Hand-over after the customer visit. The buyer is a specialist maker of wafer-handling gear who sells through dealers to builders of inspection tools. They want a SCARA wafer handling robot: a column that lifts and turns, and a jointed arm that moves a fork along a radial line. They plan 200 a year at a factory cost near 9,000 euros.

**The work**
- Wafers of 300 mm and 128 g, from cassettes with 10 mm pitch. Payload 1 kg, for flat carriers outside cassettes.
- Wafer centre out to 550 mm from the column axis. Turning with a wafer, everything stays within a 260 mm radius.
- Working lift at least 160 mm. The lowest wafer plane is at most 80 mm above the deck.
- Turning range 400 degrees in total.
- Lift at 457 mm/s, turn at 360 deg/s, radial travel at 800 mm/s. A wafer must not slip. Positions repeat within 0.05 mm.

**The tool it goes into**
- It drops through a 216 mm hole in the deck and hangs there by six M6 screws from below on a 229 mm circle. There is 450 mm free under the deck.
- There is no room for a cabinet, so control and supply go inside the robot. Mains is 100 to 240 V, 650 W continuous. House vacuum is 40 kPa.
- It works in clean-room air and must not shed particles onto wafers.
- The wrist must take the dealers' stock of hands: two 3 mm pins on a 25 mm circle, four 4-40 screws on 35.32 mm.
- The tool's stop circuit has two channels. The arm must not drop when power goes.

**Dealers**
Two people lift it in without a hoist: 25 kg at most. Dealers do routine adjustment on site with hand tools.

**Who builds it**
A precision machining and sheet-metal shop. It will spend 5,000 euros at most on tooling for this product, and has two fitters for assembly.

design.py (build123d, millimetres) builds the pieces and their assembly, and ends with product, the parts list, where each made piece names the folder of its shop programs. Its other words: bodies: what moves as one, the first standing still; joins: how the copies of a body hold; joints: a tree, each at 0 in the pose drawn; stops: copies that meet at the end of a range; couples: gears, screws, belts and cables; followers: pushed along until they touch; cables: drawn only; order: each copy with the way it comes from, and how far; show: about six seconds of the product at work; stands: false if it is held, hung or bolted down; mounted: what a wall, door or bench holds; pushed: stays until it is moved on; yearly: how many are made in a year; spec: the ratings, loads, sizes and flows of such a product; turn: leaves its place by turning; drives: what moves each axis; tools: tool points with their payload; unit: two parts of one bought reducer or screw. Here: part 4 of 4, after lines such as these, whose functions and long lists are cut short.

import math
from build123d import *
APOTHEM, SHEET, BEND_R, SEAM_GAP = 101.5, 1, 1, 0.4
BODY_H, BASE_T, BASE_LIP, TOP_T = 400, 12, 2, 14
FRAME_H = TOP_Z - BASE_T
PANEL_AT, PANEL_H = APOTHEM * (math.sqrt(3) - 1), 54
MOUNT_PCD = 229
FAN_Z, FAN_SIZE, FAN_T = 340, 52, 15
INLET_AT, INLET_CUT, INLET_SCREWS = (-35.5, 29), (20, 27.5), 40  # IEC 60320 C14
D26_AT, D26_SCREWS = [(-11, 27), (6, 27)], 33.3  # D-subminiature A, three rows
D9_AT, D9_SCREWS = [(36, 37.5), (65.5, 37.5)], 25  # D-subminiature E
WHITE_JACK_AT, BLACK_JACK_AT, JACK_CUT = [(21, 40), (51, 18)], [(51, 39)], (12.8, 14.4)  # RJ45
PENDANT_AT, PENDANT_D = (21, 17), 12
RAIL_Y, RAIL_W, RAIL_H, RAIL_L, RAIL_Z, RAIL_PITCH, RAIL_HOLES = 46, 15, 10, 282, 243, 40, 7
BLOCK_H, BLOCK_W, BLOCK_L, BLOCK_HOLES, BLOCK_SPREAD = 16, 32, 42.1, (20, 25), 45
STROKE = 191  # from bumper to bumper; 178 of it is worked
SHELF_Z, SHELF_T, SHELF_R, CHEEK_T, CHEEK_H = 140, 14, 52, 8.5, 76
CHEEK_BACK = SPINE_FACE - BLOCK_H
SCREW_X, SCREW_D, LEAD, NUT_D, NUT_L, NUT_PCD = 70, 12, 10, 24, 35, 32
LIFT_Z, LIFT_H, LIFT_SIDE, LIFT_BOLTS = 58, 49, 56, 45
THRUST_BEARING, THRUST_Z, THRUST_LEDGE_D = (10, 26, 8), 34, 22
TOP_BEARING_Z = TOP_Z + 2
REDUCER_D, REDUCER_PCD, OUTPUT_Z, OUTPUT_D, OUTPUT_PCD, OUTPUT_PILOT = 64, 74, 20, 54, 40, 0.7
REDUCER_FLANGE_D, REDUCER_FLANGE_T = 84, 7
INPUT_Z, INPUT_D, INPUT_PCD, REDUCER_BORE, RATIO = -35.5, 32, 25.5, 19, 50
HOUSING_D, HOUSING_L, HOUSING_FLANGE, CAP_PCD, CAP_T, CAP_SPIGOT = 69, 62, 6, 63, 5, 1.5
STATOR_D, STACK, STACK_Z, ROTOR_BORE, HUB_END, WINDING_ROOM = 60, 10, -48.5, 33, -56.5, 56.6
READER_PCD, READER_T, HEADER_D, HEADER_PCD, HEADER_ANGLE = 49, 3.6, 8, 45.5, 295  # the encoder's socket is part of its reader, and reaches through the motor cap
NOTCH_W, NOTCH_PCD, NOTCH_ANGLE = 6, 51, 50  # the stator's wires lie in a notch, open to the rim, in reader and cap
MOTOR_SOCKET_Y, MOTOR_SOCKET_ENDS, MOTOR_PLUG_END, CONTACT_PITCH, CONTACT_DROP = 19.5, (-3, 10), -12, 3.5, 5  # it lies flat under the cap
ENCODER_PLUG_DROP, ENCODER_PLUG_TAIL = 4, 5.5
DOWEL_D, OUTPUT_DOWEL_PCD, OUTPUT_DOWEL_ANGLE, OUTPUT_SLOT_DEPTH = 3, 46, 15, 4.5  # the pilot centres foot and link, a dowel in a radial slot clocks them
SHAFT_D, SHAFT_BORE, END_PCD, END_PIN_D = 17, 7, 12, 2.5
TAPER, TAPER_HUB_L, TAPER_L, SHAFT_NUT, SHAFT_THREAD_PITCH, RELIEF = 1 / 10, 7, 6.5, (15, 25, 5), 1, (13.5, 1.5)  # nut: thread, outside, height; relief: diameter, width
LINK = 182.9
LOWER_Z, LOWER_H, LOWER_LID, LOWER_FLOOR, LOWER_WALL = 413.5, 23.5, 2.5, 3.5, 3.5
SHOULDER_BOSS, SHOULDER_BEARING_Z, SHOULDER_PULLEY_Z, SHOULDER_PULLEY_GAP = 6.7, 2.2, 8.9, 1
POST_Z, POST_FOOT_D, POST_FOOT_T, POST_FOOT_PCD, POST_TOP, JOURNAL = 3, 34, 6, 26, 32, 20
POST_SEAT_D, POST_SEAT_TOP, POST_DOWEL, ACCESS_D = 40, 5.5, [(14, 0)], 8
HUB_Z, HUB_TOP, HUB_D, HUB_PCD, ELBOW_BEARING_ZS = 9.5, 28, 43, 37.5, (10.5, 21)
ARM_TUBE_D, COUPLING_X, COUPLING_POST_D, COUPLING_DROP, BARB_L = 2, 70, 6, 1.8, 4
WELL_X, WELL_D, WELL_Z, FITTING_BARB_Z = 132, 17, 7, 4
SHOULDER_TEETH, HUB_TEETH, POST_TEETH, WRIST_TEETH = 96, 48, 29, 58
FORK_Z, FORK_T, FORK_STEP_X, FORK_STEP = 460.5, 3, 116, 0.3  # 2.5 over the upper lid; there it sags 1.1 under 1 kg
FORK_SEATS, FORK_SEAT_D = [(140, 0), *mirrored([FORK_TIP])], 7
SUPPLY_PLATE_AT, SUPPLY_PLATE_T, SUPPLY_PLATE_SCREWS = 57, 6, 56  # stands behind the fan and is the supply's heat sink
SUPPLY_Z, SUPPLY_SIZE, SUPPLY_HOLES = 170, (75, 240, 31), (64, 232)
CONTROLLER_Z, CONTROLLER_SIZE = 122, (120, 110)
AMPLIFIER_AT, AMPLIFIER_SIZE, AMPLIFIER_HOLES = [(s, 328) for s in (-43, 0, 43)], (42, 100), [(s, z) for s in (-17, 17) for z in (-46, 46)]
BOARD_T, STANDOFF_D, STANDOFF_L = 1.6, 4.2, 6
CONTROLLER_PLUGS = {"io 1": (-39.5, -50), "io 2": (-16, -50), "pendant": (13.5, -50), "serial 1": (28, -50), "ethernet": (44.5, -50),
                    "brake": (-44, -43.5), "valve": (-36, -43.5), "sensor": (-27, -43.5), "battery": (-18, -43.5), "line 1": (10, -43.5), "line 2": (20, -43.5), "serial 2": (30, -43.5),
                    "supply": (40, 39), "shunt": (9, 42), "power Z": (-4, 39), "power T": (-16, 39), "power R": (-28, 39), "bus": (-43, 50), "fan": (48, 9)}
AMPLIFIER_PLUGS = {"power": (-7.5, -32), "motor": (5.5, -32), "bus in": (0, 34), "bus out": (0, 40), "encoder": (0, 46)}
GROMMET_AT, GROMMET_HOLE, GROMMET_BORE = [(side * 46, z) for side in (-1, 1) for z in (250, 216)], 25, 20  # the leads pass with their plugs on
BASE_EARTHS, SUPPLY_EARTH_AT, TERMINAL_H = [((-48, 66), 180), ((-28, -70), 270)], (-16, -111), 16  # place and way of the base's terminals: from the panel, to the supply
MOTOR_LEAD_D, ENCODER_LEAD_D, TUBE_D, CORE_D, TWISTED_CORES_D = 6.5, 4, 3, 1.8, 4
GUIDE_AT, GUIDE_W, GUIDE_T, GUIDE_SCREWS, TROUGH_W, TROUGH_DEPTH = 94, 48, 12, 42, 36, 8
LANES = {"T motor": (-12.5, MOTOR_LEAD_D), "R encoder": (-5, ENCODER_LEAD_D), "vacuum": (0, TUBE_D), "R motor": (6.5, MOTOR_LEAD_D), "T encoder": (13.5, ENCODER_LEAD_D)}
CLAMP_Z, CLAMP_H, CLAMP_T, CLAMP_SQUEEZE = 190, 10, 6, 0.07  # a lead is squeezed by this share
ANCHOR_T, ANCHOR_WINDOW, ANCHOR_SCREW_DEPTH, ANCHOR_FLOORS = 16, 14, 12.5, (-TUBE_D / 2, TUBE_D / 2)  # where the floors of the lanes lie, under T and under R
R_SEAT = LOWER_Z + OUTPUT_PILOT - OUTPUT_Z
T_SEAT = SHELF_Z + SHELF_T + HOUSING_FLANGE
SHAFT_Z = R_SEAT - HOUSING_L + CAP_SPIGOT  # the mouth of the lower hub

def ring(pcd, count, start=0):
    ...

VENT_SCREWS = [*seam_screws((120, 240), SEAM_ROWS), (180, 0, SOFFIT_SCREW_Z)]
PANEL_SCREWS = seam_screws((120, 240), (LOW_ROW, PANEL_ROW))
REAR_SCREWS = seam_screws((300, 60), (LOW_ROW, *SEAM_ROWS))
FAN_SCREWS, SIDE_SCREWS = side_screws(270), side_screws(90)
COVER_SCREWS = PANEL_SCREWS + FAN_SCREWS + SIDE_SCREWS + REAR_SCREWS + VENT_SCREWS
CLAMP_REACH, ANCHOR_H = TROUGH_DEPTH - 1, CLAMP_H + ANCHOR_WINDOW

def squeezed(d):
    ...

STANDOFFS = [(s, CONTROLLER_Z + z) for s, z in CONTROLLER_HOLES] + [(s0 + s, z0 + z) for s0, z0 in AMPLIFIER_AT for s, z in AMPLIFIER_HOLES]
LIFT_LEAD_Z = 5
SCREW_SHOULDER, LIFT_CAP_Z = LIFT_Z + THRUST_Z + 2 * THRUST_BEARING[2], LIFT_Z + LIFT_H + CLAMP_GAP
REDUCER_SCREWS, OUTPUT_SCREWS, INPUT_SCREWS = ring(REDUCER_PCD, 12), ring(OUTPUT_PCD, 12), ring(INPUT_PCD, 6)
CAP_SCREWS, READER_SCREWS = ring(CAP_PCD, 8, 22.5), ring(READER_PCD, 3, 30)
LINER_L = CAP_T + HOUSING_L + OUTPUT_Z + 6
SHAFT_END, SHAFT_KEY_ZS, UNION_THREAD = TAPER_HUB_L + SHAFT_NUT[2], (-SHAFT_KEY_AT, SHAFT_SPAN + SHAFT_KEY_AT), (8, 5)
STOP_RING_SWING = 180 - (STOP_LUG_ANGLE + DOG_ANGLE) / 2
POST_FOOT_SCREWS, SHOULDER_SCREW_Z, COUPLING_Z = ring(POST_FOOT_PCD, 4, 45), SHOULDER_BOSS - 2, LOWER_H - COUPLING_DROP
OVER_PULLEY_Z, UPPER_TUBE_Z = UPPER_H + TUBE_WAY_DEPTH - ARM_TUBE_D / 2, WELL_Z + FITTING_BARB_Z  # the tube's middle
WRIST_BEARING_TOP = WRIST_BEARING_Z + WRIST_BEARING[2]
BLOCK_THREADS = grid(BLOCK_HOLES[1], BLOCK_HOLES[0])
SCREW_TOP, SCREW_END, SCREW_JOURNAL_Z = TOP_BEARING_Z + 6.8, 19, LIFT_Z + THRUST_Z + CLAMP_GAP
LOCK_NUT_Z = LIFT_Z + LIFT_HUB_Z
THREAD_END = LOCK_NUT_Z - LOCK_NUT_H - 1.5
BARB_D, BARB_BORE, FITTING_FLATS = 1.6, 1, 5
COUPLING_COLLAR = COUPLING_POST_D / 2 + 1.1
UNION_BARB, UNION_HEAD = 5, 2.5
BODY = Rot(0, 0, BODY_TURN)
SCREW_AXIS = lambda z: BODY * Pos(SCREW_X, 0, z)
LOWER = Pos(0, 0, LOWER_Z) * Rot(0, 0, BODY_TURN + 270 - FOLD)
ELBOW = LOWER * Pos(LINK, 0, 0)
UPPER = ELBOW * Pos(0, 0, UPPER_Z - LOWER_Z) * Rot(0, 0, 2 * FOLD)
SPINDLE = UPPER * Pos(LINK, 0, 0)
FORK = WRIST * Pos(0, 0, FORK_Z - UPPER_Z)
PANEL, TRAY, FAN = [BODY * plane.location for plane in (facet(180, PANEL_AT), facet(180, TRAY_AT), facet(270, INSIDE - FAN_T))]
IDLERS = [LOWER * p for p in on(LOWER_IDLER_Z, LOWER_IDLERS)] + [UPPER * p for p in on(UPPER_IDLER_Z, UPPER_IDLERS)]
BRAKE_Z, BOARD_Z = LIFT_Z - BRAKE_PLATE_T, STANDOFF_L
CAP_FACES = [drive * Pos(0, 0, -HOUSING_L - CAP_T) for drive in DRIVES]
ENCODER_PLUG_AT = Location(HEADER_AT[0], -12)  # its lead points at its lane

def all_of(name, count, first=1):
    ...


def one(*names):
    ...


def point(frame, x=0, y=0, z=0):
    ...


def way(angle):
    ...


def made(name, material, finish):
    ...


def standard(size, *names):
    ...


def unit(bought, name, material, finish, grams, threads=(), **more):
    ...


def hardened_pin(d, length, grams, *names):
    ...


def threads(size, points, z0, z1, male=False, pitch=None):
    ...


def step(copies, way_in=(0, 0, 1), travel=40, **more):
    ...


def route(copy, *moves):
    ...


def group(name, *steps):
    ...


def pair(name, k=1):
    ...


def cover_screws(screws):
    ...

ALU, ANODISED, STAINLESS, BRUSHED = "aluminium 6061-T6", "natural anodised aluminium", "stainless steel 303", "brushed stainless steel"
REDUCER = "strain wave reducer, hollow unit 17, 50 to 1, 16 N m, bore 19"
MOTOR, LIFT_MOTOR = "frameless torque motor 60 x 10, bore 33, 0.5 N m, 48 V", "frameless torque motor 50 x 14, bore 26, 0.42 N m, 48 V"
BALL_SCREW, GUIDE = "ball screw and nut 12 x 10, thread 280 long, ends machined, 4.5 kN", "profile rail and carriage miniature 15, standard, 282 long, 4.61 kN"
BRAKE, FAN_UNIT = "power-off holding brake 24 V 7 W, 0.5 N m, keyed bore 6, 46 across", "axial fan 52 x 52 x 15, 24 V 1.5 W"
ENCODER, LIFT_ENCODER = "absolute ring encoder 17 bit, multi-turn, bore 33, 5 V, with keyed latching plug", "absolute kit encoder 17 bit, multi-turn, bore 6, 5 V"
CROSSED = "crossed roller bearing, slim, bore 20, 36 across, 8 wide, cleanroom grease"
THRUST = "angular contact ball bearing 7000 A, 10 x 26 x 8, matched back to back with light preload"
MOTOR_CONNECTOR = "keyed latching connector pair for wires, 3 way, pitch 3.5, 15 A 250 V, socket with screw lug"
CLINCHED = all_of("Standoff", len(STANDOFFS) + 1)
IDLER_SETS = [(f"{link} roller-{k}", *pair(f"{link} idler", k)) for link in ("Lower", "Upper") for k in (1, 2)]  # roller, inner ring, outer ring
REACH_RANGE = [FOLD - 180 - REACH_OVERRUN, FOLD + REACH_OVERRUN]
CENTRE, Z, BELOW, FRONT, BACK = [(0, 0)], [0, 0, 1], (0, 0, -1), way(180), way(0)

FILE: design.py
def module(k):
    """The copies of drive module k: those on the housing, those on the rotor."""
    return ([f"{name}-{k}" for name in ("Drive housing", "Stop pin", "Reducer housing", "Stator", "Encoder reader", "Motor socket", "Socket screw", "Motor plug", "Encoder plug", "Cable anchor")]
            + all_of("Reducer screw", 12, 12 * k - 11) + all_of("Reader screw", 3, 3 * k - 2) + all_of("Motor cap screw", 8, 8 * k - 7) + all_of("Anchor screw", 2, 2 * k - 1)
            + [f"Cable clamp-{k + 1}"] + all_of("Clamp screw", 2, 2 * k + 1),
            [f"{name}-{k}" for name in ("Reducer input", "Rotor hub", "Rotor", "Encoder ring")] + all_of("Rotor hub screw", 6, 6 * k - 5))


def clamp_steps(k):
    return [step(f"Cable clamp-{k}", way(270), 20), step(all_of("Clamp screw", 2, 2 * k - 1), way(270), 20)]

def module_steps(k, name, *cap_steps):
    """The motor's socket comes on the stator's wires. They slip sideways into the notch as the cap goes on, and out of it as it comes off."""
    return [group(f"{name} gear", [f"Reducer {part}-{k}" for part in ("housing", "output", "input")], step(f"Output dowel-{k}"), step(f"Rotor hub-{k}", BELOW),
                  step(all_of("Rotor hub screw", 6, 6 * k - 5), BELOW), step(f"Rotor-{k}", BELOW), step(f"Encoder ring-{k}", BELOW)),
            group(f"{name} cap", [f"{name} motor cap-1"], *cap_steps, step(f"Encoder reader-{k}", travel=120), step(all_of("Reader screw", 3, 3 * k - 2), BELOW)),
            group(f"{name} drive", [f"Drive housing-{k}"], step(f"Stop pin-{k}"), step(f"Stator-{k}", travel=70), step(f"@{name} gear", travel=80), step(all_of("Reducer screw", 12, 12 * k - 11)),
                  step(f"@{name} cap", BELOW, 110), step(all_of("Motor cap screw", 8, 8 * k - 7), BELOW), step(f"Motor socket-{k}", BELOW), step(f"Socket screw-{k}", BELOW),
                  route(f"Motor plug-{k}", (FRONT, 7), (BELOW, 20)), step(f"Encoder plug-{k}", BELOW), step(f"Cable anchor-{k}", BELOW), step(all_of("Anchor screw", 2, 2 * k - 1), BELOW), *clamp_steps(k + 1))]


def idler_group(k):
    roller, *rings = IDLER_SETS[k - 1]
    return group(f"idler {k}", [f"Idler sleeve-{k}"], step(rings), step(roller))


def earth_steps(k, way_in=(0, 0, 1)):
    return [step(f"Earth {name}-{k}", way_in) for name in ("terminal", "washer", "screw")]


# ================================================================ wiring
BEND, SOFT_BEND = 3.2, 30  # a bend's radius in diameters; that of the tube's slopes in the arm
PLUG_H, FLAT_PLUG_L, FLAT_PLUG_OUT = 8, 14, 12  # the boards' upright and flat sockets with their plugs on


def along(body, frame, *points):
    """Corners of a cable's way. A fourth number is the radius of that bend."""
    return [(body, (frame * Pos(*p[:3])).position, p[3:]) for p in points]


def fixed(*points):
    return along("frame", BODY, *points)


def over_tray(*points):
    """Points across the tray, up, and out from it."""
    return along("frame", TRAY, *points)


def cable(d, finish, *parts):
    """Straight from corner to corner, and round each on an arc."""
    corners = [corner for part in parts for corner in part]
    ways = [(b[1] - a[1]).normalized() for a, b in zip(corners, corners[1:])]
    spots = [(*corners[0][:2], ways[0])]
    for (body, at, given), come, go in zip(corners[1:], ways, ways[1:]):
        half, mean = math.radians(come.get_angle(go)) / 2, (come + go).normalized()
        back = (given[0] if given else BEND * d) * math.tan(half)
        crown = (body, at + (go - come).normalized() * back * math.tan(half / 2), mean) if back > 1 else (body, at, mean)
        spots += [(body, at - come * back, come), crown, (body, at + go * back, go)] if back > 1 else [crown]
    spots.append((*corners[-1][:2], ways[-1]))
    spots = [spot for spot, after in zip(spots, spots[1:]) if (after[1] - spot[1]).length > 1] + spots[-1:]
    return {"d": d, "finish": finish, "through": [[body, [round(v, 1) for v in at], [round(v, 3) for v in heading]] for body, at, heading in spots]}


def plug(origin, place, reach, flat):
    """Out of a board's socket to the first corner, so far beyond the plug; a flat one opens up (1) or down (-1)."""
    s, z, face = origin[0] + place[0], origin[1] + place[1], BOARD_Z + BOARD_T
    if flat:
        return over_tray(*[(s, z + flat * length, FLAT_PLUG_OUT) for length in (0, FLAT_PLUG_L, FLAT_PLUG_L + reach)])
    return over_tray(*[(s, z, face + height) for height in (0, PLUG_H, PLUG_H + reach)])


def controller(name, reach):
    return plug((0, CONTROLLER_Z), CONTROLLER_PLUGS[name], reach, name.split()[0] in ("supply", "shunt", "power"))


def amplifier(axis, name, reach):
    return plug(AMPLIFIER_AT["RTZ".index(axis)], AMPLIFIER_PLUGS[name], reach, -(name in ("power", "motor")))


def to_socket(at, depth, behind):
    return along("frame", PANEL, (*at, -depth - behind), (*at, -depth))


def in_comb(body, frame, lane, floor, z):
    x, d = LANES[lane]
    return along(body, frame, *[(x, floor - squeezed(d) / 2, z + side * CLAMP_H / 2) for side in (-1, 1)])


def loop(lane, top):
    """Down the trough and through its comb, then in a hanging half circle of 7.5 diameters or more up through the comb under the T drive."""
    x, d = LANES[lane]
    radius = (TROUGH_FLOOR - ANCHOR_FLOORS[0]) / 2
    bottom = COMB_ZS[0] - CLAMP_H / 2 - LOOP_STRAIGHT - radius
    return (fixed((x, TROUGH_FLOOR - d / 2, top)) + in_comb("frame", BODY, lane, TROUGH_FLOOR, CLAMP_Z)[::-1]
            + along("carriage", BODY, *[(x, floor - d / 2, bottom, radius) for floor in (TROUGH_FLOOR, ANCHOR_FLOORS[0])]) + in_drive_comb(0, lane))


def in_drive_comb(k, lane):
    return in_comb(DRIVE_BODIES[k], BODY, lane, ANCHOR_FLOORS[k], COMB_ZS[k])


def up_the_column(lead, start, lane):
    """Through the liner, then in a loose coil that takes up the column's turning, and through the comb under the R drive."""
    (x, y), (end_x, d), low, high = IN_LINER[lead], LANES[lane], CAP_ZS[0] + LINER_L, COMB_ZS[1] - CLAMP_H / 2
    coil = []
    for share in (n / COIL_POINTS for n in range(1, COIL_POINTS)):
        swell, drift = math.sin(math.pi * share) ** 2, math.sin(math.pi * share / 2) ** 2
        (u, v), = ring(COIL_D * swell, 1, start + COIL_ANGLE * share)
        coil.append((x + (end_x - x) * drift + u, y + (ANCHOR_FLOORS[1] - d / 2 - y) * drift + v, low + (high - low) * share, 0))
    return along("carriage", BODY, *[(x, y, z) for z in (CAP_ZS[0], CAP_ZS[0] + CAP_T, low - CAP_T, low)]) + along("column", BODY, *coil) + in_drive_comb(1, lane)


def to_encoder(k):
    x, d = LANES["T encoder"]
    return (along(DRIVE_BODIES[k], CAP_FACES[k], (x, ANCHOR_FLOORS[k] - d / 2, -ENCODER_PLUG_DROP, 3 * d))
            + along(DRIVE_BODIES[k], CAP_FACES[k] * ENCODER_PLUG_AT, (0, ENCODER_PLUG_TAIL, -ENCODER_PLUG_DROP)))


def phases(k, lane):
    """Under a drive: the motor lead's cores from the comb to their plug, and the stator's wires from their socket through the notch."""
    x, d = LANES[lane]
    spots, wires = [(x + u, ANCHOR_FLOORS[k] - d / 2 + v) for u, v in ring(TWISTED_CORES_D - CORE_D, 3, 180)], []
    for side, colour, spot, (rise, bend, behind) in zip((-1, 0, 1), ("red", "white", "black"), spots, CORE_BENDS[k]):
        y, (notch_x, notch_y, _) = MOTOR_SOCKET_Y + side * CONTACT_PITCH, Vector(NOTCH_PCD / 2, side * CORE_D).rotate(Axis.Z, NOTCH_ANGLE)
        to_plug = [(*spot, -ANCHOR_WINDOW), (*spot, rise), bend, (MOTOR_PLUG_END - behind, y, -CONTACT_DROP), (MOTOR_PLUG_END, y, -CONTACT_DROP)]
        to_stator = [(MOTOR_SOCKET_ENDS[1], y, -CONTACT_DROP), (notch_x, notch_y, -CONTACT_DROP), (notch_x, notch_y, CAP_T + HOUSING_L + STACK_Z - 4.5)]
        wires += [cable(size, f"{colour} plastic", along(DRIVE_BODIES[k], CAP_FACES[k], *corners)) for size, corners in ((CORE_D, to_plug), (1.5, to_stator))]
    return wires


MOTOR_LEAD, ENCODER_LEAD, TUBE, ARM_TUBE = (MOTOR_LEAD_D, "orange plastic"), (ENCODER_LEAD_D, "green plastic"), (TUBE_D, "clear"), (ARM_TUBE_D, "clear")
POWER_LEAD, BUS_LEAD, FLAT_LEAD, TWIN_LEAD, EARTH_LEAD = (4, "red plastic"), (3, "grey plastic"), (1.5, "grey plastic"), (3, "black plastic"), (2, "green plastic")
DRIVE_BODIES, CAP_ZS, INLET_BACK = ("carriage", "column"), [seat - HOUSING_L - CAP_T for seat in (T_SEAT, R_SEAT)], 26 - PANEL_AT
TROUGH_FLOOR, COMB_ZS, LOOP_STRAIGHT = GUIDE_AT - GUIDE_T / 2 + TROUGH_DEPTH, [z - ANCHOR_H + CLAMP_H / 2 for z in CAP_ZS], 2
IN_LINER = {"motor": (3.6, -2.5), "encoder": (-3.8, -2.2), "vacuum": (0, -2.5)}
COIL_D, COIL_ANGLE, COIL_POINTS = 46, 690, 24
CORE_BENDS = (((-10, (-16, 2, -7), 7), (-9, (-16, 9, -3), 9), (-9, (-19, 21, -7), 1)),  # under T and under R
              ((-12, (-12, 0, -5), 10), (-8, (-25, 18, -7), 1), (-8, (-19, 17, -9), 4)))
TERMINAL_Y, TERMINAL_END = -SUPPLY_PLATE_AT - 11, SUPPLY_SIZE[1] / 2 - 2
COUPLING_ENDS, UNDER_LID_Z, ON_FLOOR_Z = [COUPLING_X + side * (COUPLING_COLLAR + BARB_L) for side in (-1, 1)], LOWER_H - ARM_TUBE_D / 2, LOWER_FLOOR + ARM_TUBE_D / 2
# Mains 100-240 V, 7 A: inlet, fuse T8 A in the live core, filter, power supply. Earth goes to a screw of its own in the panel, and on to one in the base; from a second screw in the base,
# leads of 1.5 mm2 go to the supply's earth terminal and to the filter's case. The tray and the covers take it from the frame, whose threads and earth seats are masked in anodising.
# 48 V, 12.5 A (18 A for 5 s) from the power supply to the controller; from there through two stop relays in series (20 A DC), and by a red lead each to the three amplifiers.
# The three axes together take 520 W at their rated torque and full speed, and the controller limits them to 850 W.
# Above 52 V the controller switches the shunt resistor (9 A, 480 W) across the amplifiers' rail: it takes what the motors give back in braking and lowering.
# A T2.5 A fuse on the controller passes those pulses, and parts a resistor that stays on within 3 s; the processor sees either fault and opens the stop relays.
# 24 V, 1 A and 5 V, 0.5 A from converters on the controller; 3.3 V from a regulator on each board; 3.6 V from the encoder battery.
# The 24 V of the input, output and pendant sockets, and so of the stop circuit, and of the fan passes a resettable 1.1 A fuse.
# The grey bus lead runs from the controller through R and T to Z, in at one socket and out at the next; switches on the amplifiers give the address, and end the bus at Z.
# Z, T and R motors: each on its own amplifier (5.5 A, 10 A peak), orange lead of 3 x 0.75 mm2 with a screen. Their encoders: the same amplifier, green lead.
# The motor leads of T and R are threaded by their drive's plug, the encoder leads by their amplifier's. Jacket and screen end at the comb under T; R's cores go on twisted.
# Z brake (24 V, 0.3 A), vacuum valve and fan: outputs of the controller, by a black lead of two cores each. Vacuum sensor: an input of the controller; it tells whether a wafer closes the pads.
# No plug fits a socket that would harm its load: sockets that are not alike in use differ in series or in their number of ways.
# Stop button: on the pendant, two contacts, each in the coil of one stop relay. Either alone cuts the amplifiers' 48 V, their enable line and the brake's 24 V.
# Without that line, or without mains, each amplifier shorts its motor's windings: turn and reach are braked, and the lift sinks 0.4 mm until its brake, clamped by a zener, has closed.
CABLES = [
    cable(2, "brown plastic", fixed((INLET_BACK, 33.5, 22), (-36, 33.5, 22), (-36, 6, 22))),
    cable(2, "brown plastic", fixed((-22, -6, 22), (-22, -19, 22))),
    cable(2, "blue plastic", fixed((INLET_BACK, 33.5, 36), (-29, 33.5, 36), (-28, -18, 32), (-28, -19, 32))),
    cable(*EARTH_LEAD, fixed((INLET_BACK, 37.5, 29), (-39, 37.5, 29), (-39, 55, 44), (-71.8, 63, 44), (-71.8, 63, 31))),
    cable(*EARTH_LEAD, fixed((-70, 63, 31), (-70, 63, 39), (-49, 58, 38), (-56, 45, 26), (-48, 49, 14), (-48, 54, 14))),
    cable(*EARTH_LEAD, fixed((11 - PANEL_AT, -33, 13), (-56, -33, 13), (-52, -23, 17), (-45, 36, 19), (-47, 44, 13.5), (-47, 54, 13.5))),
    cable(*EARTH_LEAD, fixed((-16, -71, 13.5), (-6, -71, 13.5), (-6, -73, 28), (-16, -77.5, 38), (-16, -77.5, 47))),
    cable(*EARTH_LEAD, fixed((-16, -69, 13.5), (-8, -69, 13.5), (-8, -64, 27), (-44, -64, 27), (-44, -42, 27), (-33, -42, 27))),
    cable(5, "black rubber", fixed((17, -34, 28), (48, -34, 28), (48, -68, 28), (12, TERMINAL_Y, 28), (12, TERMINAL_Y, SUPPLY_Z - TERMINAL_END))),
    cable(5, "red plastic", controller("supply", 11), over_tray((40, 206, 23), (55, 222, -15)), fixed((-57, TERMINAL_Y, 280), (-24, TERMINAL_Y, 280))),
    cable(3, "red plastic", controller("shunt", 9), over_tray((41, 223, 12), (44, 205, -14)), fixed((-45, -60, 186), (-40, -51, 22), (-38, -86, 22), (-25, -86, 22))),
    cable(*POWER_LEAD, controller("power Z", 20), amplifier("Z", "power", 20)[::-1]),
    cable(*POWER_LEAD, controller("power T", 20), amplifier("T", "power", 20)[::-1]),
    cable(*POWER_LEAD, controller("power R", 8), over_tray((-60, 205, 12), (-60, 258, 12)), amplifier("R", "power", 8)[::-1]),
    cable(*BUS_LEAD, controller("bus", 10), over_tray((-48, 280, 27)), amplifier("R", "bus in", 10)[::-1]),
    cable(*BUS_LEAD, amplifier("R", "bus out", 12), amplifier("T", "bus in", 15)[::-1]),
    cable(*BUS_LEAD, amplifier("T", "bus out", 10), amplifier("Z", "bus in", 10)[::-1]),
    cable(*MOTOR_LEAD, amplifier("Z", "motor", 19), over_tray((38, 245, -8)), fixed((-41, -40, 76), (-1, -32, 58), (31, 0, LIFT_Z + LIFT_LEAD_Z), (SCREW_X - 24, 0, LIFT_Z + LIFT_LEAD_Z))),
    cable(*ENCODER_LEAD, amplifier("Z", "encoder", 9), over_tray((36, 345, 35), (41, 256, 16), (48, 241, -6)), fixed((-47, -40, 68), (25, -28, 37), (39, -22, 30), (55, -11, 22), (57, -9, 22))),
    cable(*MOTOR_LEAD, amplifier("T", "motor", 7), over_tray((-14, 232, 32), (-43, 211, 11), (-47, 222, -28)), loop("T motor", 223)),
    cable(*ENCODER_LEAD, amplifier("T", "encoder", 23), over_tray((-25, 366, 22), (-44, 279, 20), (-52, 250, 0)), fixed((1, 74, 233)), loop("T encoder", 209)[:-1], to_encoder(0)),
    cable(*MOTOR_LEAD, amplifier("R", "motor", 24), over_tray((-49, 228, -24)), fixed((-24, 67, 229)), loop("R motor", 233)),
    cable(TWISTED_CORES_D, "red plastic", in_drive_comb(0, "R motor")[1:], up_the_column("motor", 29, "R encoder")),
    cable(*ENCODER_LEAD, amplifier("R", "encoder", 16), over_tray((-52, 309, 24), (-50, 209, 3), (-57, 224, -23)), loop("R encoder", 203),
          up_the_column("encoder", 152, "T encoder")[:-1], to_encoder(1)),
    *phases(0, "T motor"), *phases(1, "R encoder"),
    cable(*TWIN_LEAD, controller("fan", 11), over_tray((48, 232, 29), (50, 243, 11), (52, 254, -4)), fixed((-51, -70, 302), (-18, -92, 299), (-18, -92, FAN_Z - FAN_SIZE / 2))),
    cable(*TWIN_LEAD, controller("brake", 31), over_tray((-39, 51, 6)), fixed((-41, 19, 40), (-33, -9, 47), (19, -8, 38), (32, 0, 40), (SCREW_X - 23, 0, 40))),
    cable(*TWIN_LEAD, controller("valve", 25), over_tray((-25, 53, 10)), fixed((-35, 43, 46), (-16, 67, 18), (14, 68, 16), (21, 62, 29), (27, 62, 29))),
    cable(*TWIN_LEAD, controller("sensor", 26), over_tray((-18, 53, 10)), fixed((-43, 32, 46), (-19, 52, 14), (15, 55, 14), (21, 46, 23), (27, 46, 23))),
    cable(*TWIN_LEAD, controller("battery", 30), over_tray((-14, 54, 11)), fixed((-41, 3, 42), (-24, -4, 34), (-4, -11, 23), (-1, -11, 23))),
    cable(*FLAT_LEAD, controller("io 1", 12), over_tray((-32, 54, 11), (-18, 42, -2)), to_socket(D26_AT[0], 10, 10)),
    cable(*FLAT_LEAD, controller("io 2", 12), over_tray((-10, 54, 11), (0, 42, -2)), to_socket(D26_AT[1], 10, 10)),
    cable(*FLAT_LEAD, controller("pendant", 12), over_tray((13, 54, 11), (13, 42, -3)), to_socket(PENDANT_AT, 12, 10)),
    cable(*FLAT_LEAD, controller("serial 1", 12), over_tray((30, 54, 11), (33, 48, -2)), to_socket(D9_AT[0], 10, 10)),
    cable(*FLAT_LEAD, controller("serial 2", 13), over_tray((32, 52, 11), (49, 52, -3)), to_socket(D9_AT[1], 10, 11)),
    cable(*FLAT_LEAD, controller("ethernet", 12), over_tray((44, 54, 11), (47, 49, -4)), to_socket(BLACK_JACK_AT[0], 12, 10)),
    cable(*FLAT_LEAD, controller("line 1", 12), over_tray((8, 54, 11), (16, 50, -4)), to_socket(WHITE_JACK_AT[0], 12, 10)),
    cable(*FLAT_LEAD, controller("line 2", 12), over_tray((22, 54, 11), (28, 46, -6)), to_socket(WHITE_JACK_AT[1], 12, 10)),
    # Vacuum: inlet, valve, sensor, then through every joint to the upper link's duct, up the wrist spindle, past its O-rings into the fork's duct, and to the three pads.
    # At 40 kPa they hold a wafer of 128 g down with 2.4 N, and so against 20 m/s2 sideways.
    cable(*TUBE, fixed((11 - PANEL_AT, 52, 19), (-38, 52, 19), (-11, 58, 15), (9, 61, 15), (25, 62, 22), (27, 62, 22))),
    cable(*TUBE, fixed((47, 57, 38), (47, 46, 38), (47, 46, 28))),
    cable(*TUBE, fixed((32, 46, 28), (32, 46, 45), (30, 78, 80), (30, 78, 222), (2, 78, 222)), loop("vacuum", 208), up_the_column("vacuum", 270, "vacuum"),
          along("column", BODY, (0, 0, SHAFT_Z - SHAFT_END - UNION_HEAD - UNION_BARB))),
    # The arm's tube is in two lengths, which meet under the lower lid. The first comes with the R drive; the second, which the elbow twists, is renewed with both lids off.
    cable(*ARM_TUBE, along("column", BODY, (0, 0, SHAFT_Z - SHAFT_END + UNION_THREAD[1] + UNION_BARB), (0, 0, LOWER_Z + SHOULDER_PULLEY_Z)),
          along("lower link", LOWER, (0, 0, UNDER_LID_Z), (48, 0, UNDER_LID_Z, SOFT_BEND), (58, 0, COUPLING_Z, SOFT_BEND), (COUPLING_ENDS[0], 0, COUPLING_Z))),
    cable(*ARM_TUBE, along("lower link", LOWER, (COUPLING_ENDS[1], 0, COUPLING_Z), (88, 0, COUPLING_Z, SOFT_BEND), (114, 0, ON_FLOOR_Z, SOFT_BEND), (LINK, 0, ON_FLOOR_Z), (LINK, 0, POST_TOP)),
          along("upper link", UPPER, (0, 0, OVER_PULLEY_Z), (38, 0, OVER_PULLEY_Z, SOFT_BEND), (50, 0, UPPER_TUBE_Z, SOFT_BEND), (WELL_X - FITTING_FLATS / 2 - BARB_L, 0, UPPER_TUBE_Z))),
]

product = {
    "name": "SCARA wafer handling robot",
    "yearly": 200,
    "pieces": {
        **{k: v for name in ("Base plate", "Top plate", "Flange", "Front post", "Rear post", "Carriage", "Lift housing", "Lift bearing cap", "Drive housing", "Rotor hub", "T motor cap", "R motor cap",
                             "Column foot", "Column tube", "Column cap", "Lower link", "Lower lid", "Upper link", "Upper lid", "Shoulder pulley", "Elbow hub", "Post pulley", "Wrist pulley",
                             "Wrist flange", "Wrist plate", "Supply plate", "Cable guide", "Cable anchor", "Stop ring", "Lower roller", "Upper roller") for k, v in made(name, ALU, ANODISED).items()},
        **{k: v for name in ("Connector panel", "Fan cover", "Side cover", "Rear cover", "Vent cover", "Hatch cover") for k, v in made(name, "stainless steel 304", BRUSHED).items()},
        **{k: v for name in ("Lift rotor hub", "Shoulder shaft", "Elbow post", "Outer spacer", "Inner spacer", "Wrist spindle", "Idler sleeve", "Stop dog") for k, v in made(name, STAINLESS, "stainless steel").items()},
        **made("Spine", "aluminium 6063-T6", ANODISED), **made("Tray", "aluminium 5052-H32", "aluminium"), **made("Fork", "aluminium 7075-T6", "polished aluminium"),
        **made("Brake plate", "mild steel S235", "blackened steel"), **made("Column seal", "PTFE", "white plastic"), **made("Cable liner", "acetal (POM)", "white plastic"),
        **made("Cable clamp", "acetal (POM)", "white plastic"), **made("Duct cover", "aluminium 5052-H32", "polished aluminium"), **made("Link duct cover", "aluminium 5052-H32", "aluminium"),
        **made("Controller board", "FR4", "green"), **made("Amplifier board", "FR4", "green"),
        **standard("ISO4762 M2.5x6", "Socket screw"), **standard("ISO4762 M2.5x8", "Lid cap screw"), **standard("ISO4762 M2.5x10", "Reader screw", "Post pulley screw"),
        **standard("ISO4762 M3x8", "Unit screw", "Supply screw", "Encoder hub screw", "Shoulder screw"), **standard("ISO4762 M3x10", "Bearing cap screw", "Brake plate screw", "Motor cap screw", "Foot screw"),
        **standard("ISO4762 M3x12", "Rail screw", "Block screw", "Housing screw", "Clamp screw", "Fan screw"), **standard("ISO4762 M3x14", "Reducer screw"),
        **standard("ISO4762 M3x16", "Post screw", "Column screw", "Dog screw"), **standard("ISO4762 M3x25", "Rotor hub screw"), **standard("ISO4762 M3x30", "Brake screw", "Anchor screw"),
        **standard("ISO4762 M4x20", "Nut screw"), **standard("ISO4762 M5x16", "Spine screw", "Ear screw"), **standard("ISO4762 M5x20", "Flange screw"),
        **standard("ISO7045 M3x4", "Inlet screw"), **standard("ISO7045 M3x6", "Cover screw", "Earth screw"), **standard("ISO7380 M3x6", "Tray screw", "Board screw", "Hatch screw"),
        **standard("ISO10642 M4x8", "Upper idler screw"), **standard("ISO10642 M4x12", "Lower idler screw"), **standard("ISO7380 M5x8", "Top bearing screw"),
        **standard("ISO10642 M2x8", "Lid screw"), **standard("ISO10642 M2x10", "Inner plate screw"), **standard("ISO10642 M2.5x8", "Hub screw", "Spindle screw"), **standard("ISO10642 M2.5x10", "Outer plate screw"),
        **standard("ISO10642 M3x8", "Elbow post screw"), **standard("ISO10642 M3x12", "Wrist screw"),
        **hardened_pin(END_PIN_D, 6, 0.23, "Post pin", "Post dowel", "Hub dowel"), **hardened_pin(DOWEL_D, 8, 0.44, "Stop pin", "Output dowel"),
        **hardened_pin(4, 12, 1.2, "Spine dowel", "Ear dowel"), **standard("ISO2338 3x5", "Fork pin"),
        **unit("spring lock washer M3, DIN 127 B, 3.1 x 6.2 x 0.8", "Earth washer", "spring steel", "zinc steel", 0.1),
        **standard("ISO4032 M3", "Earth nut"), **standard("ISO4035 M5", "Bulkhead nut"), **standard("ISO10511 M8x1", "Lock nut"), **standard("ISO7089 M5", "Top bearing washer"),
        **standard("STANDOFF M3x8", "Fan standoff"), **standard("STANDOFF M3x6", "Standoff"),
        **{f"{name} {part} ring": {"bought": f"BEARING {size}"} for part in ("inner", "outer")
           for name, size in (("Top bearing", 608), ("Shoulder bearing", 6803), ("Elbow bearing", 6804), ("Lower idler", 698), ("Upper idler", 688))},
        **unit(THRUST, "Thrust bearing inner ring", "bearing steel", "ground steel", 6), **unit(THRUST, "Thrust bearing outer ring", "bearing steel", "ground steel", 13),
        **unit(CROSSED, "Wrist bearing inner ring", "bearing steel", "ground steel", 16.4), **unit(CROSSED, "Wrist bearing outer ring", "bearing steel", "ground steel", 23.6),
        **unit("parallel key DIN 6885 A 2 x 2 x 8", "Key", "steel C45", "bright steel", 0.2), **unit("parallel key DIN 6885 A 3 x 3 x 6", "Shaft key", "steel C45", "bright steel", 0.4),
        **unit("slotted shaft nut KM 2, M15 x 1, DIN 981", "Shaft nut", "steel C45", "bright steel", 10, threads(SHAFT_NUT[0], CENTRE, 0, SHAFT_NUT[2], pitch=SHAFT_THREAD_PITCH)),
        **unit(GUIDE, "Rail", "bearing steel", "ground steel", 299), **unit(GUIDE, "Rail block", "bearing steel", "ground steel", 59, threads(3, BLOCK_THREADS, BLOCK_H, BLOCK_H - 4)),
        **unit(BALL_SCREW, "Ball screw", "bearing steel", "bright steel", 270, threads(SCREW_D, CENTRE, SCREW_SHOULDER, TOP_BEARING_Z, True, LEAD)
               + threads(8, CENTRE, THREAD_END, LOCK_NUT_Z + 2, True, 1) + threads(5, CENTRE, SCREW_TOP, SCREW_TOP - 10) + threads(3, CENTRE, SCREW_END, SCREW_END + 8)),
        **unit(BALL_SCREW, "Ball nut", "bearing steel", "grey steel", 150, threads(SCREW_D, CENTRE, -NUT_L, 10, pitch=LEAD)),
        **unit("urethane bar 10 x 8, 25 long, 95 Shore A", "Bumper", "polyurethane", "amber plastic", 2.4),
        **unit("urethane spring 25 x 14 x 8, 95 Shore A", "Lower bumper", "polyurethane", "amber plastic", 3.2),
        **unit("urethane bar 8 x 6, 53 long, 95 Shore A", "Turn buffer", "polyurethane", "amber plastic", 3),
        **unit("urethane bar 7 x 5, 40 long, 95 Shore A", "Reach buffer", "polyurethane", "amber plastic", 1.6),
        **unit(LIFT_MOTOR, "Lift stator", "laminated silicon steel, copper", "copper", 114), **unit(LIFT_MOTOR, "Lift rotor", "steel ring with neodymium magnets", "nickel", 49),
        **unit(MOTOR, "Stator", "laminated silicon steel, copper", "copper", 140), **unit(MOTOR, "Rotor", "steel ring with neodymium magnets", "nickel", 54),
        **unit(BRAKE, "Brake body", "mild steel S235", "zinc steel", 177), **unit(BRAKE, "Brake disc", "steel hub, aluminium disc with linings", "black linings", 13),
        **unit(LIFT_ENCODER, "Lift encoder", "aluminium", "black", 30), **unit(LIFT_ENCODER, "Lift encoder hub", "stainless steel", "stainless steel", 8),
        **unit(ENCODER, "Encoder reader", "aluminium", "green", 12, threads(2.5, READER_SCREWS, 0, READER_T)), **unit(ENCODER, "Encoder ring", "stainless steel", "black", 11),
        **unit(REDUCER, "Reducer housing", "alloy steel", "grey steel", 680),
        **unit(REDUCER, "Reducer output", "bearing steel", "bright steel", 200, threads(3, OUTPUT_SCREWS, OUTPUT_Z, OUTPUT_Z - 4.5)),
        **unit(REDUCER, "Reducer input", "alloy steel", "bright steel", 120, threads(3, INPUT_SCREWS, INPUT_Z, INPUT_Z + 4.5)),
        **unit("timing belt AT3, 12 wide, endless, 600 long, 200 teeth, steel cords", "Lower belt", "polyurethane", "grey plastic", 16, flexible=True),
        **unit("timing belt AT3, 8 wide, endless, 501 long, 167 teeth, steel cords", "Upper belt", "polyurethane", "grey plastic", 9, flexible=True),
        **unit("flared pulley flange 57 x 49 x 0.5", "Pulley flange", "zinc-plated steel", "zinc steel", 2.6),
        **unit(FAN_UNIT, "Fan frame", "PBT", "black plastic", 28), **unit(FAN_UNIT, "Fan wheel", "PBT", "black plastic", 12),
        **unit("slim switching power supply, cooled through its base, 85-264 V in, 48 V 600 W 12.5 A out, 900 W for 5 s", "Power supply", "aluminium", "aluminium", 900,
               threads(3, [SUPPLY_EARTH_AT], TERMINAL_H, TERMINAL_H - 6)),
        **unit("wirewound resistor 5.6 ohm 50 W in an aluminium case", "Shunt resistor", "aluminium", "gold anodised aluminium", 32),
        **unit("mains filter 250 V 10 A, chassis mount", "Mains filter", "tinned steel", "tin", 70),
        **unit("covered fuse holder with fuse 5 x 20, T8 A 250 V", "Fuse holder", "PA6 V0", "black plastic", 8),
        **unit("miniature 3/2 vacuum solenoid valve 24 V 1 W", "Vacuum valve", "PBT", "grey plastic", 20),
        **unit("vacuum sensor 0 to -101 kPa, 24 V", "Vacuum sensor", "PBT", "black plastic", 10),
        **unit("encoder backup pack 3.6 V, cased, with lead and plug", "Encoder battery", "PP", "black plastic", 14),
        **unit("IEC appliance inlet C14, 10 A 250 V, rear mount, M3 inserts", "Mains inlet", "PA6 V0", "black plastic", 12, threads(3, ring(INLET_SCREWS, 2, 90), -SHEET, -4)),
        **unit("D-sub socket 26 way, high density, rear mount, M3 inserts", "Input output socket", "PBT", "black plastic", 9, threads(3, ring(D26_SCREWS, 2, 90), -SHEET, -4)),
        **unit("D-sub socket 9 way, rear mount, M3 inserts", "Serial socket", "PBT", "black plastic", 7, threads(3, ring(D9_SCREWS, 2, 90), -SHEET, -4)),
        **unit("D-sub jack screw M3 to 4-40", "Jack screw", "brass", "nickel", 0.8, threads(3, CENTRE, 0, -4.5, True)),
        **unit("RJ45 panel jack, snap-in", "Bus jack", "PC", "white plastic", 4), **unit("RJ45 panel jack, snap-in, shielded", "Ethernet jack", "PC", "black plastic", 4),
        **unit("round panel socket 8 way, M12 x 0.75", "Pendant socket", "PBT", "black plastic", 5, threads(PENDANT_D, CENTRE, 0, -12, True, 0.75)),
        **unit("panel nut M12 x 0.75", "Pendant socket nut", "brass", "nickel", 1.2, threads(PENDANT_D, CENTRE, 0, 2.5, pitch=0.75)),
        **unit("earth bonding socket 4 mm, M5", "Wrist strap socket", "brass", "nickel", 2, threads(5, CENTRE, 0, -6, True)),
        **unit("bulkhead tube fitting M5, push-in 4 mm outside, barb for 3 mm inside", "Vacuum inlet", "brass", "nickel", 2, threads(5, CENTRE, 0, -6, True)),
        **unit("barbed elbow fitting M3 for 2 mm tube, thread coated with sealant", "Tube fitting", "brass", "nickel", 1.2, threads(3, CENTRE, 0, -2.5, True)),
        **unit("barbed straight coupling for 2 mm tube, two collars", "Tube coupling", "brass", "nickel", 0.3),
        **unit("blanking screw M8 x 1, 3 long, hexagon socket", "Access screw", "stainless steel", "stainless steel", 0.9, threads(ACCESS_D, CENTRE, 0, -POST_Z, True)),
        **unit("O-ring 4 x 1.5, FKM", "Spindle seal", "rubber FKM", "black rubber", 0.06),
        **unit("O-ring 7 x 1, FKM, with vacuum grease", "Nose seal", "rubber FKM", "black rubber", 0.04), **unit("O-ring 9 x 2, FKM", "Fork seal", "rubber FKM", "black rubber", 0.2),
        **unit("wafer vacuum pad 7 x 5 x 1.5, FKM", "Vacuum pad", "rubber FKM", "white rubber", 0.05),
        **unit("ring terminal M3, 1.5 mm2", "Earth terminal", "copper", "tin", 0.6),
        **unit(MOTOR_CONNECTOR, "Motor socket", "PA66 V0", "black plastic", 2), **unit(MOTOR_CONNECTOR, "Motor plug", "PA66 V0", "black plastic", 1.5),
        **unit(ENCODER, "Encoder plug", "PA66 V0", "black plastic", 1),
        **unit("barbed bulkhead union M8 x 1, tube 3 to tube 2", "Tube union", "brass", "nickel", 3.8, threads(UNION_THREAD[0], CENTRE, 0, UNION_THREAD[1], True)),
        **unit("rubber grommet, hole 25, bore 20, panel 1.5", "Grommet", "rubber", "black rubber", 2.3),
    },

    "bodies": {
        "frame": one("Base plate"),
        "screw": one("Ball screw", "Lift rotor hub", "Lift rotor", "Lock nut", "Brake disc", "Lift encoder hub", "Encoder hub screw", "Top bearing inner ring", "Top bearing washer", "Top bearing screw")
        + all_of("Key", 2) + all_of("Thrust bearing inner ring", 2),
        "carriage": one("Carriage", "Ball nut", "T motor cap", "Cable liner", "Stop dog") + all_of("Rail block", 4) + all_of("Block screw", 16) + all_of("Nut screw", 4) + all_of("Housing screw", 6)
        + all_of("Dog screw", 2) + all_of("Bumper", 2) + module(1)[0],
        "T rotor": module(1)[1],
        "stop ring": one("Stop ring") + all_of("Turn buffer", 2),
        "column": one("Reducer output", "Column foot", "Column tube", "Column cap", "R motor cap", "Tube union", "Shoulder shaft", "Shoulder pulley", "Shoulder bearing inner ring") + all_of("Foot screw", 12)
        + all_of("Column screw", 16) + all_of("Shaft key", 2) + all_of("Shaft nut", 2) + one("Output dowel") + all_of("Reach buffer", 2) + module(2)[0],
        "R rotor": module(2)[1],
        "lower link": ["Reducer output-2"] + one("Lower link", "Lower lid", "Lower belt", "Shoulder bearing outer ring", "Elbow post", "Inner spacer", "Post pulley") + all_of("Shoulder screw", 12) + all_of("Lid cap screw", 6)
        + all_of("Lid screw", 8) + all_of("Idler sleeve", 2) + all_of("Lower idler inner ring", 2) + all_of("Lower idler screw", 2) + all_of("Elbow post screw", 4) + all_of("Elbow bearing inner ring", 2)
        + all_of("Post pin", 2) + all_of("Post pulley screw", 4) + ["Output dowel-2"] + one("Post dowel", "Tube coupling", "Access screw"),
        "upper link": one("Upper link", "Upper lid", "Upper belt", "Elbow hub", "Hub dowel", "Outer spacer", "Wrist spindle", "Spindle seal", "Wrist bearing inner ring") + all_of("Elbow bearing outer ring", 2)
        + one("Tube fitting", "Link duct cover")
        + all_of("Hub screw", 6) + all_of("Lid screw", 7, 9) + all_of("Idler sleeve", 2, 3) + all_of("Upper idler inner ring", 2) + all_of("Upper idler screw", 2) + all_of("Spindle screw", 4),
        "hand": one("Wrist pulley", "Pulley flange", "Wrist bearing outer ring", "Wrist flange", "Nose seal", "Fork seal", "Fork", "Duct cover", "Wrist plate") + all_of("Vacuum pad", len(FORK_SEATS)) + all_of("Wrist screw", 8)
        + all_of("Fork pin", 2) + all_of("Outer plate screw", 4) + all_of("Inner plate screw", 4),
        **{f"idler {k}": [outer, roller] for k, (roller, _, outer) in enumerate(IDLER_SETS, 1)},
        "fan": one("Fan wheel"),
    },
    "joins": [
        *[[copy, "Spine-1", "press"] for copy in all_of("Spine dowel", 4) + all_of("Ear dowel", 2)],
        *[[copy, "Carriage-1", "glue"] for copy in all_of("Bumper", 2)], ["Lower bumper-1", "Lift bearing cap-1", "glue"],
        *[[f"{name} buffer-{k}", track, "glue"] for name, track in (("Turn", "Stop ring-1"), ("Reach", "Column cap-1")) for k in (1, 2)],  # at the far end only
        *[[copy, "Tray-1", "press"] for copy in CLINCHED],  # self-clinching
        *[[copy, "Tray-1", "snap"] for copy in all_of("Grommet", len(GROMMET_AT))],
        *[[copy, "Fan cover-1", "press"] for copy in all_of("Fan standoff", 4)],  # self-clinching
        *[[copy, "Connector panel-1", "snap"] for copy in all_of("Bus jack", 2) + one("Ethernet jack")],
        *[[copy, "Elbow post-1", "press"] for copy in all_of("Post pin", 2) + one("Post dowel")], ["Hub dowel-1", "Elbow hub-1", "press"],
        *[[f"Output dowel-{k}", f"Reducer output-{k}", "press"] for k in (1, 2)],
        *[[copy, "Wrist flange-1", "press"] for copy in all_of("Fork pin", 2)],
        *[[*two, "glue"] for k, (roller, inner, outer) in enumerate(IDLER_SETS, 1) for two in ((inner, f"Idler sleeve-{k}"), (outer, roller))],
        *[[f"{a}-{k}", f"{b}-{k}", "glue"] for k in (1, 2) for a, b in (("Stator", "Drive housing"), ("Rotor", "Rotor hub"), ("Encoder ring", "Rotor hub"))],
        ["Lift stator-1", "Lift housing-1", "glue"], ["Lift rotor-1", "Lift rotor hub-1", "glue"],
        *[[f"Stop pin-{k}", f"Drive housing-{k}", "press"] for k in (1, 2)], ["Link duct cover-1", "Upper link-1", "glue"], ["Pulley flange-1", "Wrist pulley-1", "glue"],
        *[[copy, "Fork-1", "glue"] for copy in one("Duct cover", "Wrist plate") + all_of("Vacuum pad", len(FORK_SEATS))],
        ["Shoulder bearing outer ring-1", "Lower link-1", "glue"], *[[copy, "Elbow hub-1", "glue"] for copy in all_of("Elbow bearing outer ring", 2)], ["Wrist bearing outer ring-1", "Wrist pulley-1", "glue"],
    ],
    "joints": [
        {"name": "lift", "type": "slide", "on": "frame", "moves": "carriage", "at": point(BODY, CHEEK_BACK, RAIL_Y, SHELF_Z), "axis": Z, "range": [0, STROKE]},
        {"name": "lift screw", "type": "hinge", "on": "frame", "moves": "screw", "at": point(SCREW_AXIS(SCREW_SHOULDER - THRUST_BEARING[2])), "axis": Z},
        {"name": "turn", "type": "hinge", "on": "carriage", "moves": "column", "at": [0, 0, T_SEAT + 10], "axis": Z, "range": [-230, 230]},
        {"name": "turn rotor", "type": "hinge", "on": "carriage", "moves": "T rotor", "at": [0, 0, T_SEAT], "axis": Z},
        {"name": "stop ring", "type": "hinge", "on": "carriage", "moves": "stop ring", "at": [0, 0, T_SEAT + REDUCER_FLANGE_T], "axis": Z, "range": [-STOP_RING_SWING, STOP_RING_SWING]},
        {"name": "shoulder", "type": "hinge", "on": "column", "moves": "lower link", "at": [0, 0, R_SEAT + 10], "axis": Z, "range": REACH_RANGE},
        {"name": "shoulder rotor", "type": "hinge", "on": "column", "moves": "R rotor", "at": [0, 0, R_SEAT], "axis": Z},
        {"name": "elbow", "type": "hinge", "on": "lower link", "moves": "upper link", "at": point(ELBOW, z=HUB_TOP), "axis": Z, "range": [-2 * angle for angle in reversed(REACH_RANGE)]},
        {"name": "wrist", "type": "hinge", "on": "upper link", "moves": "hand", "at": point(SPINDLE, z=WRIST_BEARING_TOP), "axis": Z, "range": REACH_RANGE},
        *[{"name": f"idler {k}", "type": "hinge", "on": "lower link" if k < 3 else "upper link", "moves": f"idler {k}", "at": point(place, z=4.5), "axis": Z} for k, place in enumerate(IDLERS, 1)],
        {"name": "fan", "type": "hinge", "on": "frame", "moves": "fan", "at": point(FAN, 0, FAN_Z, FAN_T / 2), "axis": way(270)},
    ],
    "stops": [{"joint": "lift", "at": 0, "between": ["Ball nut-1", "Lower bumper-1"]}, {"joint": "lift", "at": STROKE, "between": ["Bumper-1", "Top plate-1"]},
              *[{"joint": "stop ring", "at": side * STOP_RING_SWING, "between": ["Stop ring-1", "Stop dog-1"]} for side in (-1, 1)],
              *[{"joint": "shoulder", "at": angle, "between": ["Lower link-1", f"Reach buffer-{k}"]} for angle, k in zip(REACH_RANGE, (2, 1))]],
    "followers": [{"joint": "stop ring", "between": [f"Turn buffer-{k}", "Column foot-1"], "pushed": True} for k in (1, 2)],
    "couples": [
        {"follows": "lift screw", "drive": "lift", "ratio": -360 / LEAD, "between": ["Ball screw-1", "Ball nut-1"], "unit": True},
        {"follows": "turn rotor", "drive": "turn", "ratio": -RATIO, "between": ["Reducer input-1", "Reducer output-1"], "unit": True},
        {"follows": "shoulder rotor", "drive": "shoulder", "ratio": -RATIO, "between": ["Reducer input-2", "Reducer output-2"], "unit": True},
        {"follows": "elbow", "drive": "shoulder", "ratio": -SHOULDER_TEETH / HUB_TEETH, "between": ["Elbow hub-1", "Shoulder pulley-1"], "belt": "Lower belt-1"},
        {"follows": "wrist", "drive": "elbow", "ratio": -POST_TEETH / WRIST_TEETH, "between": ["Wrist pulley-1", "Post pulley-1"], "belt": "Upper belt-1"},
    ],
    "drives": [  # the peaks are those at the amplifiers' limit of 10 A
        {"joint": "lift", "by": ["Lift stator-1", "Lift rotor-1"], "rated": 235, "peak": 535, "speed": 457, "brake": True},
        {"joint": "turn", "by": ["Stator-1", "Rotor-1"], "rated": 16, "peak": 31, "speed": 360},
        {"joint": "shoulder", "by": ["Stator-2", "Rotor-2"], "rated": 16, "peak": 31, "speed": 320},
    ],
    "tools": [{"on": "Fork-1", "at": point(FORK, 245, 0, FORK_T), "payload_kg": 1}],
    "cables": CABLES,
    "order": [  # every screw of the lift, the drives and the arm goes in with thread-locker
        group("spine", one("Spine"), step(all_of("Spine dowel", 2), BELOW), step(all_of("Spine dowel", 2, 3)), step(all_of("Rail", 2), FRONT), step(all_of("Rail screw", 14), FRONT),
              step(["Rail block-1", "Rail block-3"], travel=290), step(["Rail block-2", "Rail block-4"], travel=250), step(all_of("Ear dowel", 2), FRONT)),
        group("lift motor", one("Lift housing"), step(pair("Thrust bearing", 1)), step(pair("Thrust bearing", 2)), step("Lift bearing cap-1"), step(all_of("Bearing cap screw", 4)), step("Lower bumper-1"),
              step("Lift stator-1", BELOW)),
        group("lift rotor", one("Lift rotor hub"), step("Lift rotor-1", BELOW)),
        group("lift", one("Ball screw", "Ball nut"), step("Carriage-1", BELOW, 180), step(all_of("Bumper", 2)), step("@lift motor", BELOW, 100), step("Key-1", BACK, 4), step("@lift rotor", BELOW, 90), step("Lock nut-1", BELOW, 60),
              step("Key-2", BACK, 4), step("Brake plate-1", BELOW, 50), step(all_of("Brake plate screw", 4), BELOW), step(one("Brake body", "Brake disc"), BELOW, 50),
              step(one("Lift encoder", "Lift encoder hub"), BELOW), step(all_of("Brake screw", 3) + one("Encoder hub screw"), BELOW)),
        *module_steps(1, "T", step("Cable liner-1")),
        group("shoulder shaft", one("Shoulder shaft"), step("Shaft key-1", BACK, 5), step("Tube union-1", BELOW)),  # the union goes in with its tube on
        *module_steps(2, "R", step("@shoulder shaft"), step("Shaft nut-1", BELOW)),
        group("column", one("Column tube"), step("Column foot-1", BELOW), step(all_of("Column screw", 8), BELOW)),
        group("stop ring", one("Stop ring"), step(all_of("Turn buffer", 2))),
        group("column cap", one("Column cap"), step(all_of("Reach buffer", 2))),
        group("tray", one("Tray"), step(CLINCHED[:-1], BACK), step(CLINCHED[-1], FRONT), step(all_of("Grommet", len(GROMMET_AT)), FRONT),
              step(one("Controller board") + all_of("Amplifier board", 3), FRONT, 50), step(all_of("Board screw", len(STANDOFFS)), FRONT)),
        group("panel", one("Connector panel"), step(one("Mains inlet") + all_of("Input output socket", 2) + all_of("Serial socket", 2), BACK), step(all_of("Inlet screw", 2) + all_of("Jack screw", 8), FRONT),
              step(all_of("Bus jack", 2) + one("Ethernet jack", "Pendant socket", "Wrist strap socket", "Vacuum inlet", "Earth screw"), FRONT), step("Earth terminal-1", BACK), step("Earth washer-1", BACK),
              step(one("Pendant socket nut", "Earth nut") + all_of("Bulkhead nut", 2), BACK)),
        group("fan cover", one("Fan cover"), step(all_of("Fan standoff", 4), way(270)), step(one("Fan frame", "Fan wheel"), way(90)), step(all_of("Fan screw", 4), way(90))),
        group("elbow hub", one("Elbow hub"), step(pair("Elbow bearing", 1)), step(one("Outer spacer", "Inner spacer")), step(pair("Elbow bearing", 2)), step("Hub dowel-1")),
        group("elbow post", one("Elbow post"), step("Post dowel-1", BELOW), step(all_of("Post pin", 2))),
        *[idler_group(k) for k in range(1, 5)],
        group("lower link", one("Lower link"), step("@elbow post"), step(all_of("Elbow post screw", 4), BELOW), step("@elbow hub"), step(pair("Shoulder bearing"), BELOW),
              step("Access screw-1", BELOW), step("Lower belt-1"), step("@idler 1"), step("@idler 2"), step(all_of("Lower idler screw", 2), BELOW)),  # the second tube is threaded through the post first
        group("wrist", one("Wrist pulley"), step("Pulley flange-1", BELOW), step(pair("Wrist bearing")), step("Wrist spindle-1"), step("Spindle seal-1", BELOW)),
        group("upper link", one("Upper link"), step("Link duct cover-1", BELOW), step("Tube fitting-1"), step("@wrist"), step(all_of("Spindle screw", 4), BELOW),
              step("Upper belt-1"), step("@idler 3"), step("@idler 4"), step(all_of("Upper idler screw", 2), BELOW)),
        group("wrist flange", one("Wrist flange"), step("Nose seal-1", BELOW), step(all_of("Fork pin", 2) + one("Fork seal"))),
        group("hand", one("Fork"), step("Duct cover-1", BELOW), step(all_of("Vacuum pad", len(FORK_SEATS))), step("Wrist plate-1", way(90), 135)),
        group("frame", one("Base plate"), step(one("Mains filter", "Fuse holder", "Vacuum valve", "Vacuum sensor", "Shunt resistor")), step(all_of("Unit screw", 10)),
              *earth_steps(2), *earth_steps(3), step("@spine"),
              step(all_of("Spine screw", 2), BELOW), step(all_of("Front post", 2) + all_of("Rear post", 2) + one("Cable guide")), step(all_of("Post screw", 10), BELOW)),
        {"put": ["@frame"]},
        route("@lift", (FRONT, 24), (Z, BODY_H)), step(all_of("Ear screw", 4) + all_of("Block screw", 16), FRONT),
        step(all_of("Nut screw", 4)),  # now that the dowels hold the screw and the rails the carriage; they are tightened with the nut run down to its bumper
        step("Encoder battery-1", travel=FRAME_H), step(all_of("Unit screw", 2, 11), travel=FRAME_H),
        step("Supply plate-1", travel=FRAME_H), step(all_of("Post screw", 2, 11), BELOW), step("Hatch cover-1", BELOW), step(all_of("Hatch screw", 2), BELOW),
        step("@T drive", travel=330), step(all_of("Housing screw", 6)), *clamp_steps(1),  # the drive brings the loop's five leads with it
        step("Stop dog-1"), step(all_of("Dog screw", 2)), step("@stop ring"), step("@column", travel=230), step(all_of("Foot screw", 12), travel=220),
        step("@R drive", travel=120),  # R's leads and the tube are drawn up through the column, plugged in and clamped before the drive is lowered
        step("@column cap"), step(all_of("Column screw", 8, 9)),
        step("Top plate-1", travel=60), step(all_of("Spine screw", 2, 3) + all_of("Post screw", 12, 13)), step(pair("Top bearing")), step("Top bearing washer-1"), step("Top bearing screw-1"),
        step("Column seal-1", travel=50), step("Flange-1", travel=50), *[route(f"Flange screw-{k}", (BELOW, 30), (way(angle), 150)) for k, angle in enumerate((180, 180, 210, 150, 180, 180), 1)],
        step("Power supply-1", way(270), 60), step(all_of("Supply screw", 4), way(270)), *earth_steps(4, way(270)),
        step("@tray", FRONT, 60), step(all_of("Tray screw", 2), way(210), 20), step(all_of("Tray screw", 2, 3), way(150), 20),
        step("@panel", FRONT, 60), *cover_screws(PANEL_SCREWS), step(f"Cover screw-{len(COVER_SCREWS) + 1}", FRONT),
        step("@lower link"), step(all_of("Shoulder screw", 12)), step("Shaft key-2", BACK, 5), step("Shoulder pulley-1"), step("Shaft nut-2"), step("Tube coupling-1"),
        step("Lower lid-1"), step(all_of("Lid cap screw", 6) + all_of("Lid screw", 8)),
        step("@upper link"), step(all_of("Hub screw", 6)), step("Post pulley-1"), step(all_of("Post pulley screw", 4)),
        step("Upper lid-1"), step(all_of("Lid screw", 7, 9)),
        step("@wrist flange"), step(all_of("Wrist screw", 8)), step("@hand"), step(all_of("Outer plate screw", 4) + all_of("Inner plate screw", 4)),
        step("@fan cover", way(270)), *cover_screws(FAN_SCREWS), step("Side cover-1", way(90)), *cover_screws(SIDE_SCREWS),
        step("Rear cover-1", BACK, 70), *cover_screws(REAR_SCREWS), step("Vent cover-1", FRONT, 70), *cover_screws(VENT_SCREWS),
    ],
    "show": [
        {"move": {"shoulder": 95, "lift": 30}, "seconds": 1.2}, {"move": {"lift": 45}, "seconds": 0.4}, {"move": {"shoulder": 0}, "seconds": 1},
        {"move": {"lift": 178, "turn": 120}, "seconds": 1.2}, {"move": {"shoulder": 95}, "seconds": 1}, {"move": {"lift": 163}, "seconds": 0.4},
        {"move": {"shoulder": 0}, "seconds": 0.9}, {"move": {"lift": 0, "turn": 0}, "seconds": 1.2},
    ],
    "stands": False,
    "mounted": one("Flange"),
    "spec": {
        "grams": 19300,
        "volts": 230, "watts": 650,  # any mains from 100 to 240 V
        "flows": [{"of": "air", "bar": 0.4, "in": point(FORK, *seat, FORK_T - 1.2), "out": point(UPPER, WELL_X - FITTING_FLATS / 2 - BARB_L + 0.5, 0, UPPER_TUBE_Z), "bore": 0.9} for seat in FORK_SEATS],  # drawn in at the pads, as far as the tube
        "mates": [["Flange-1", f"PCD {MOUNT_PCD}"]],
    },
}
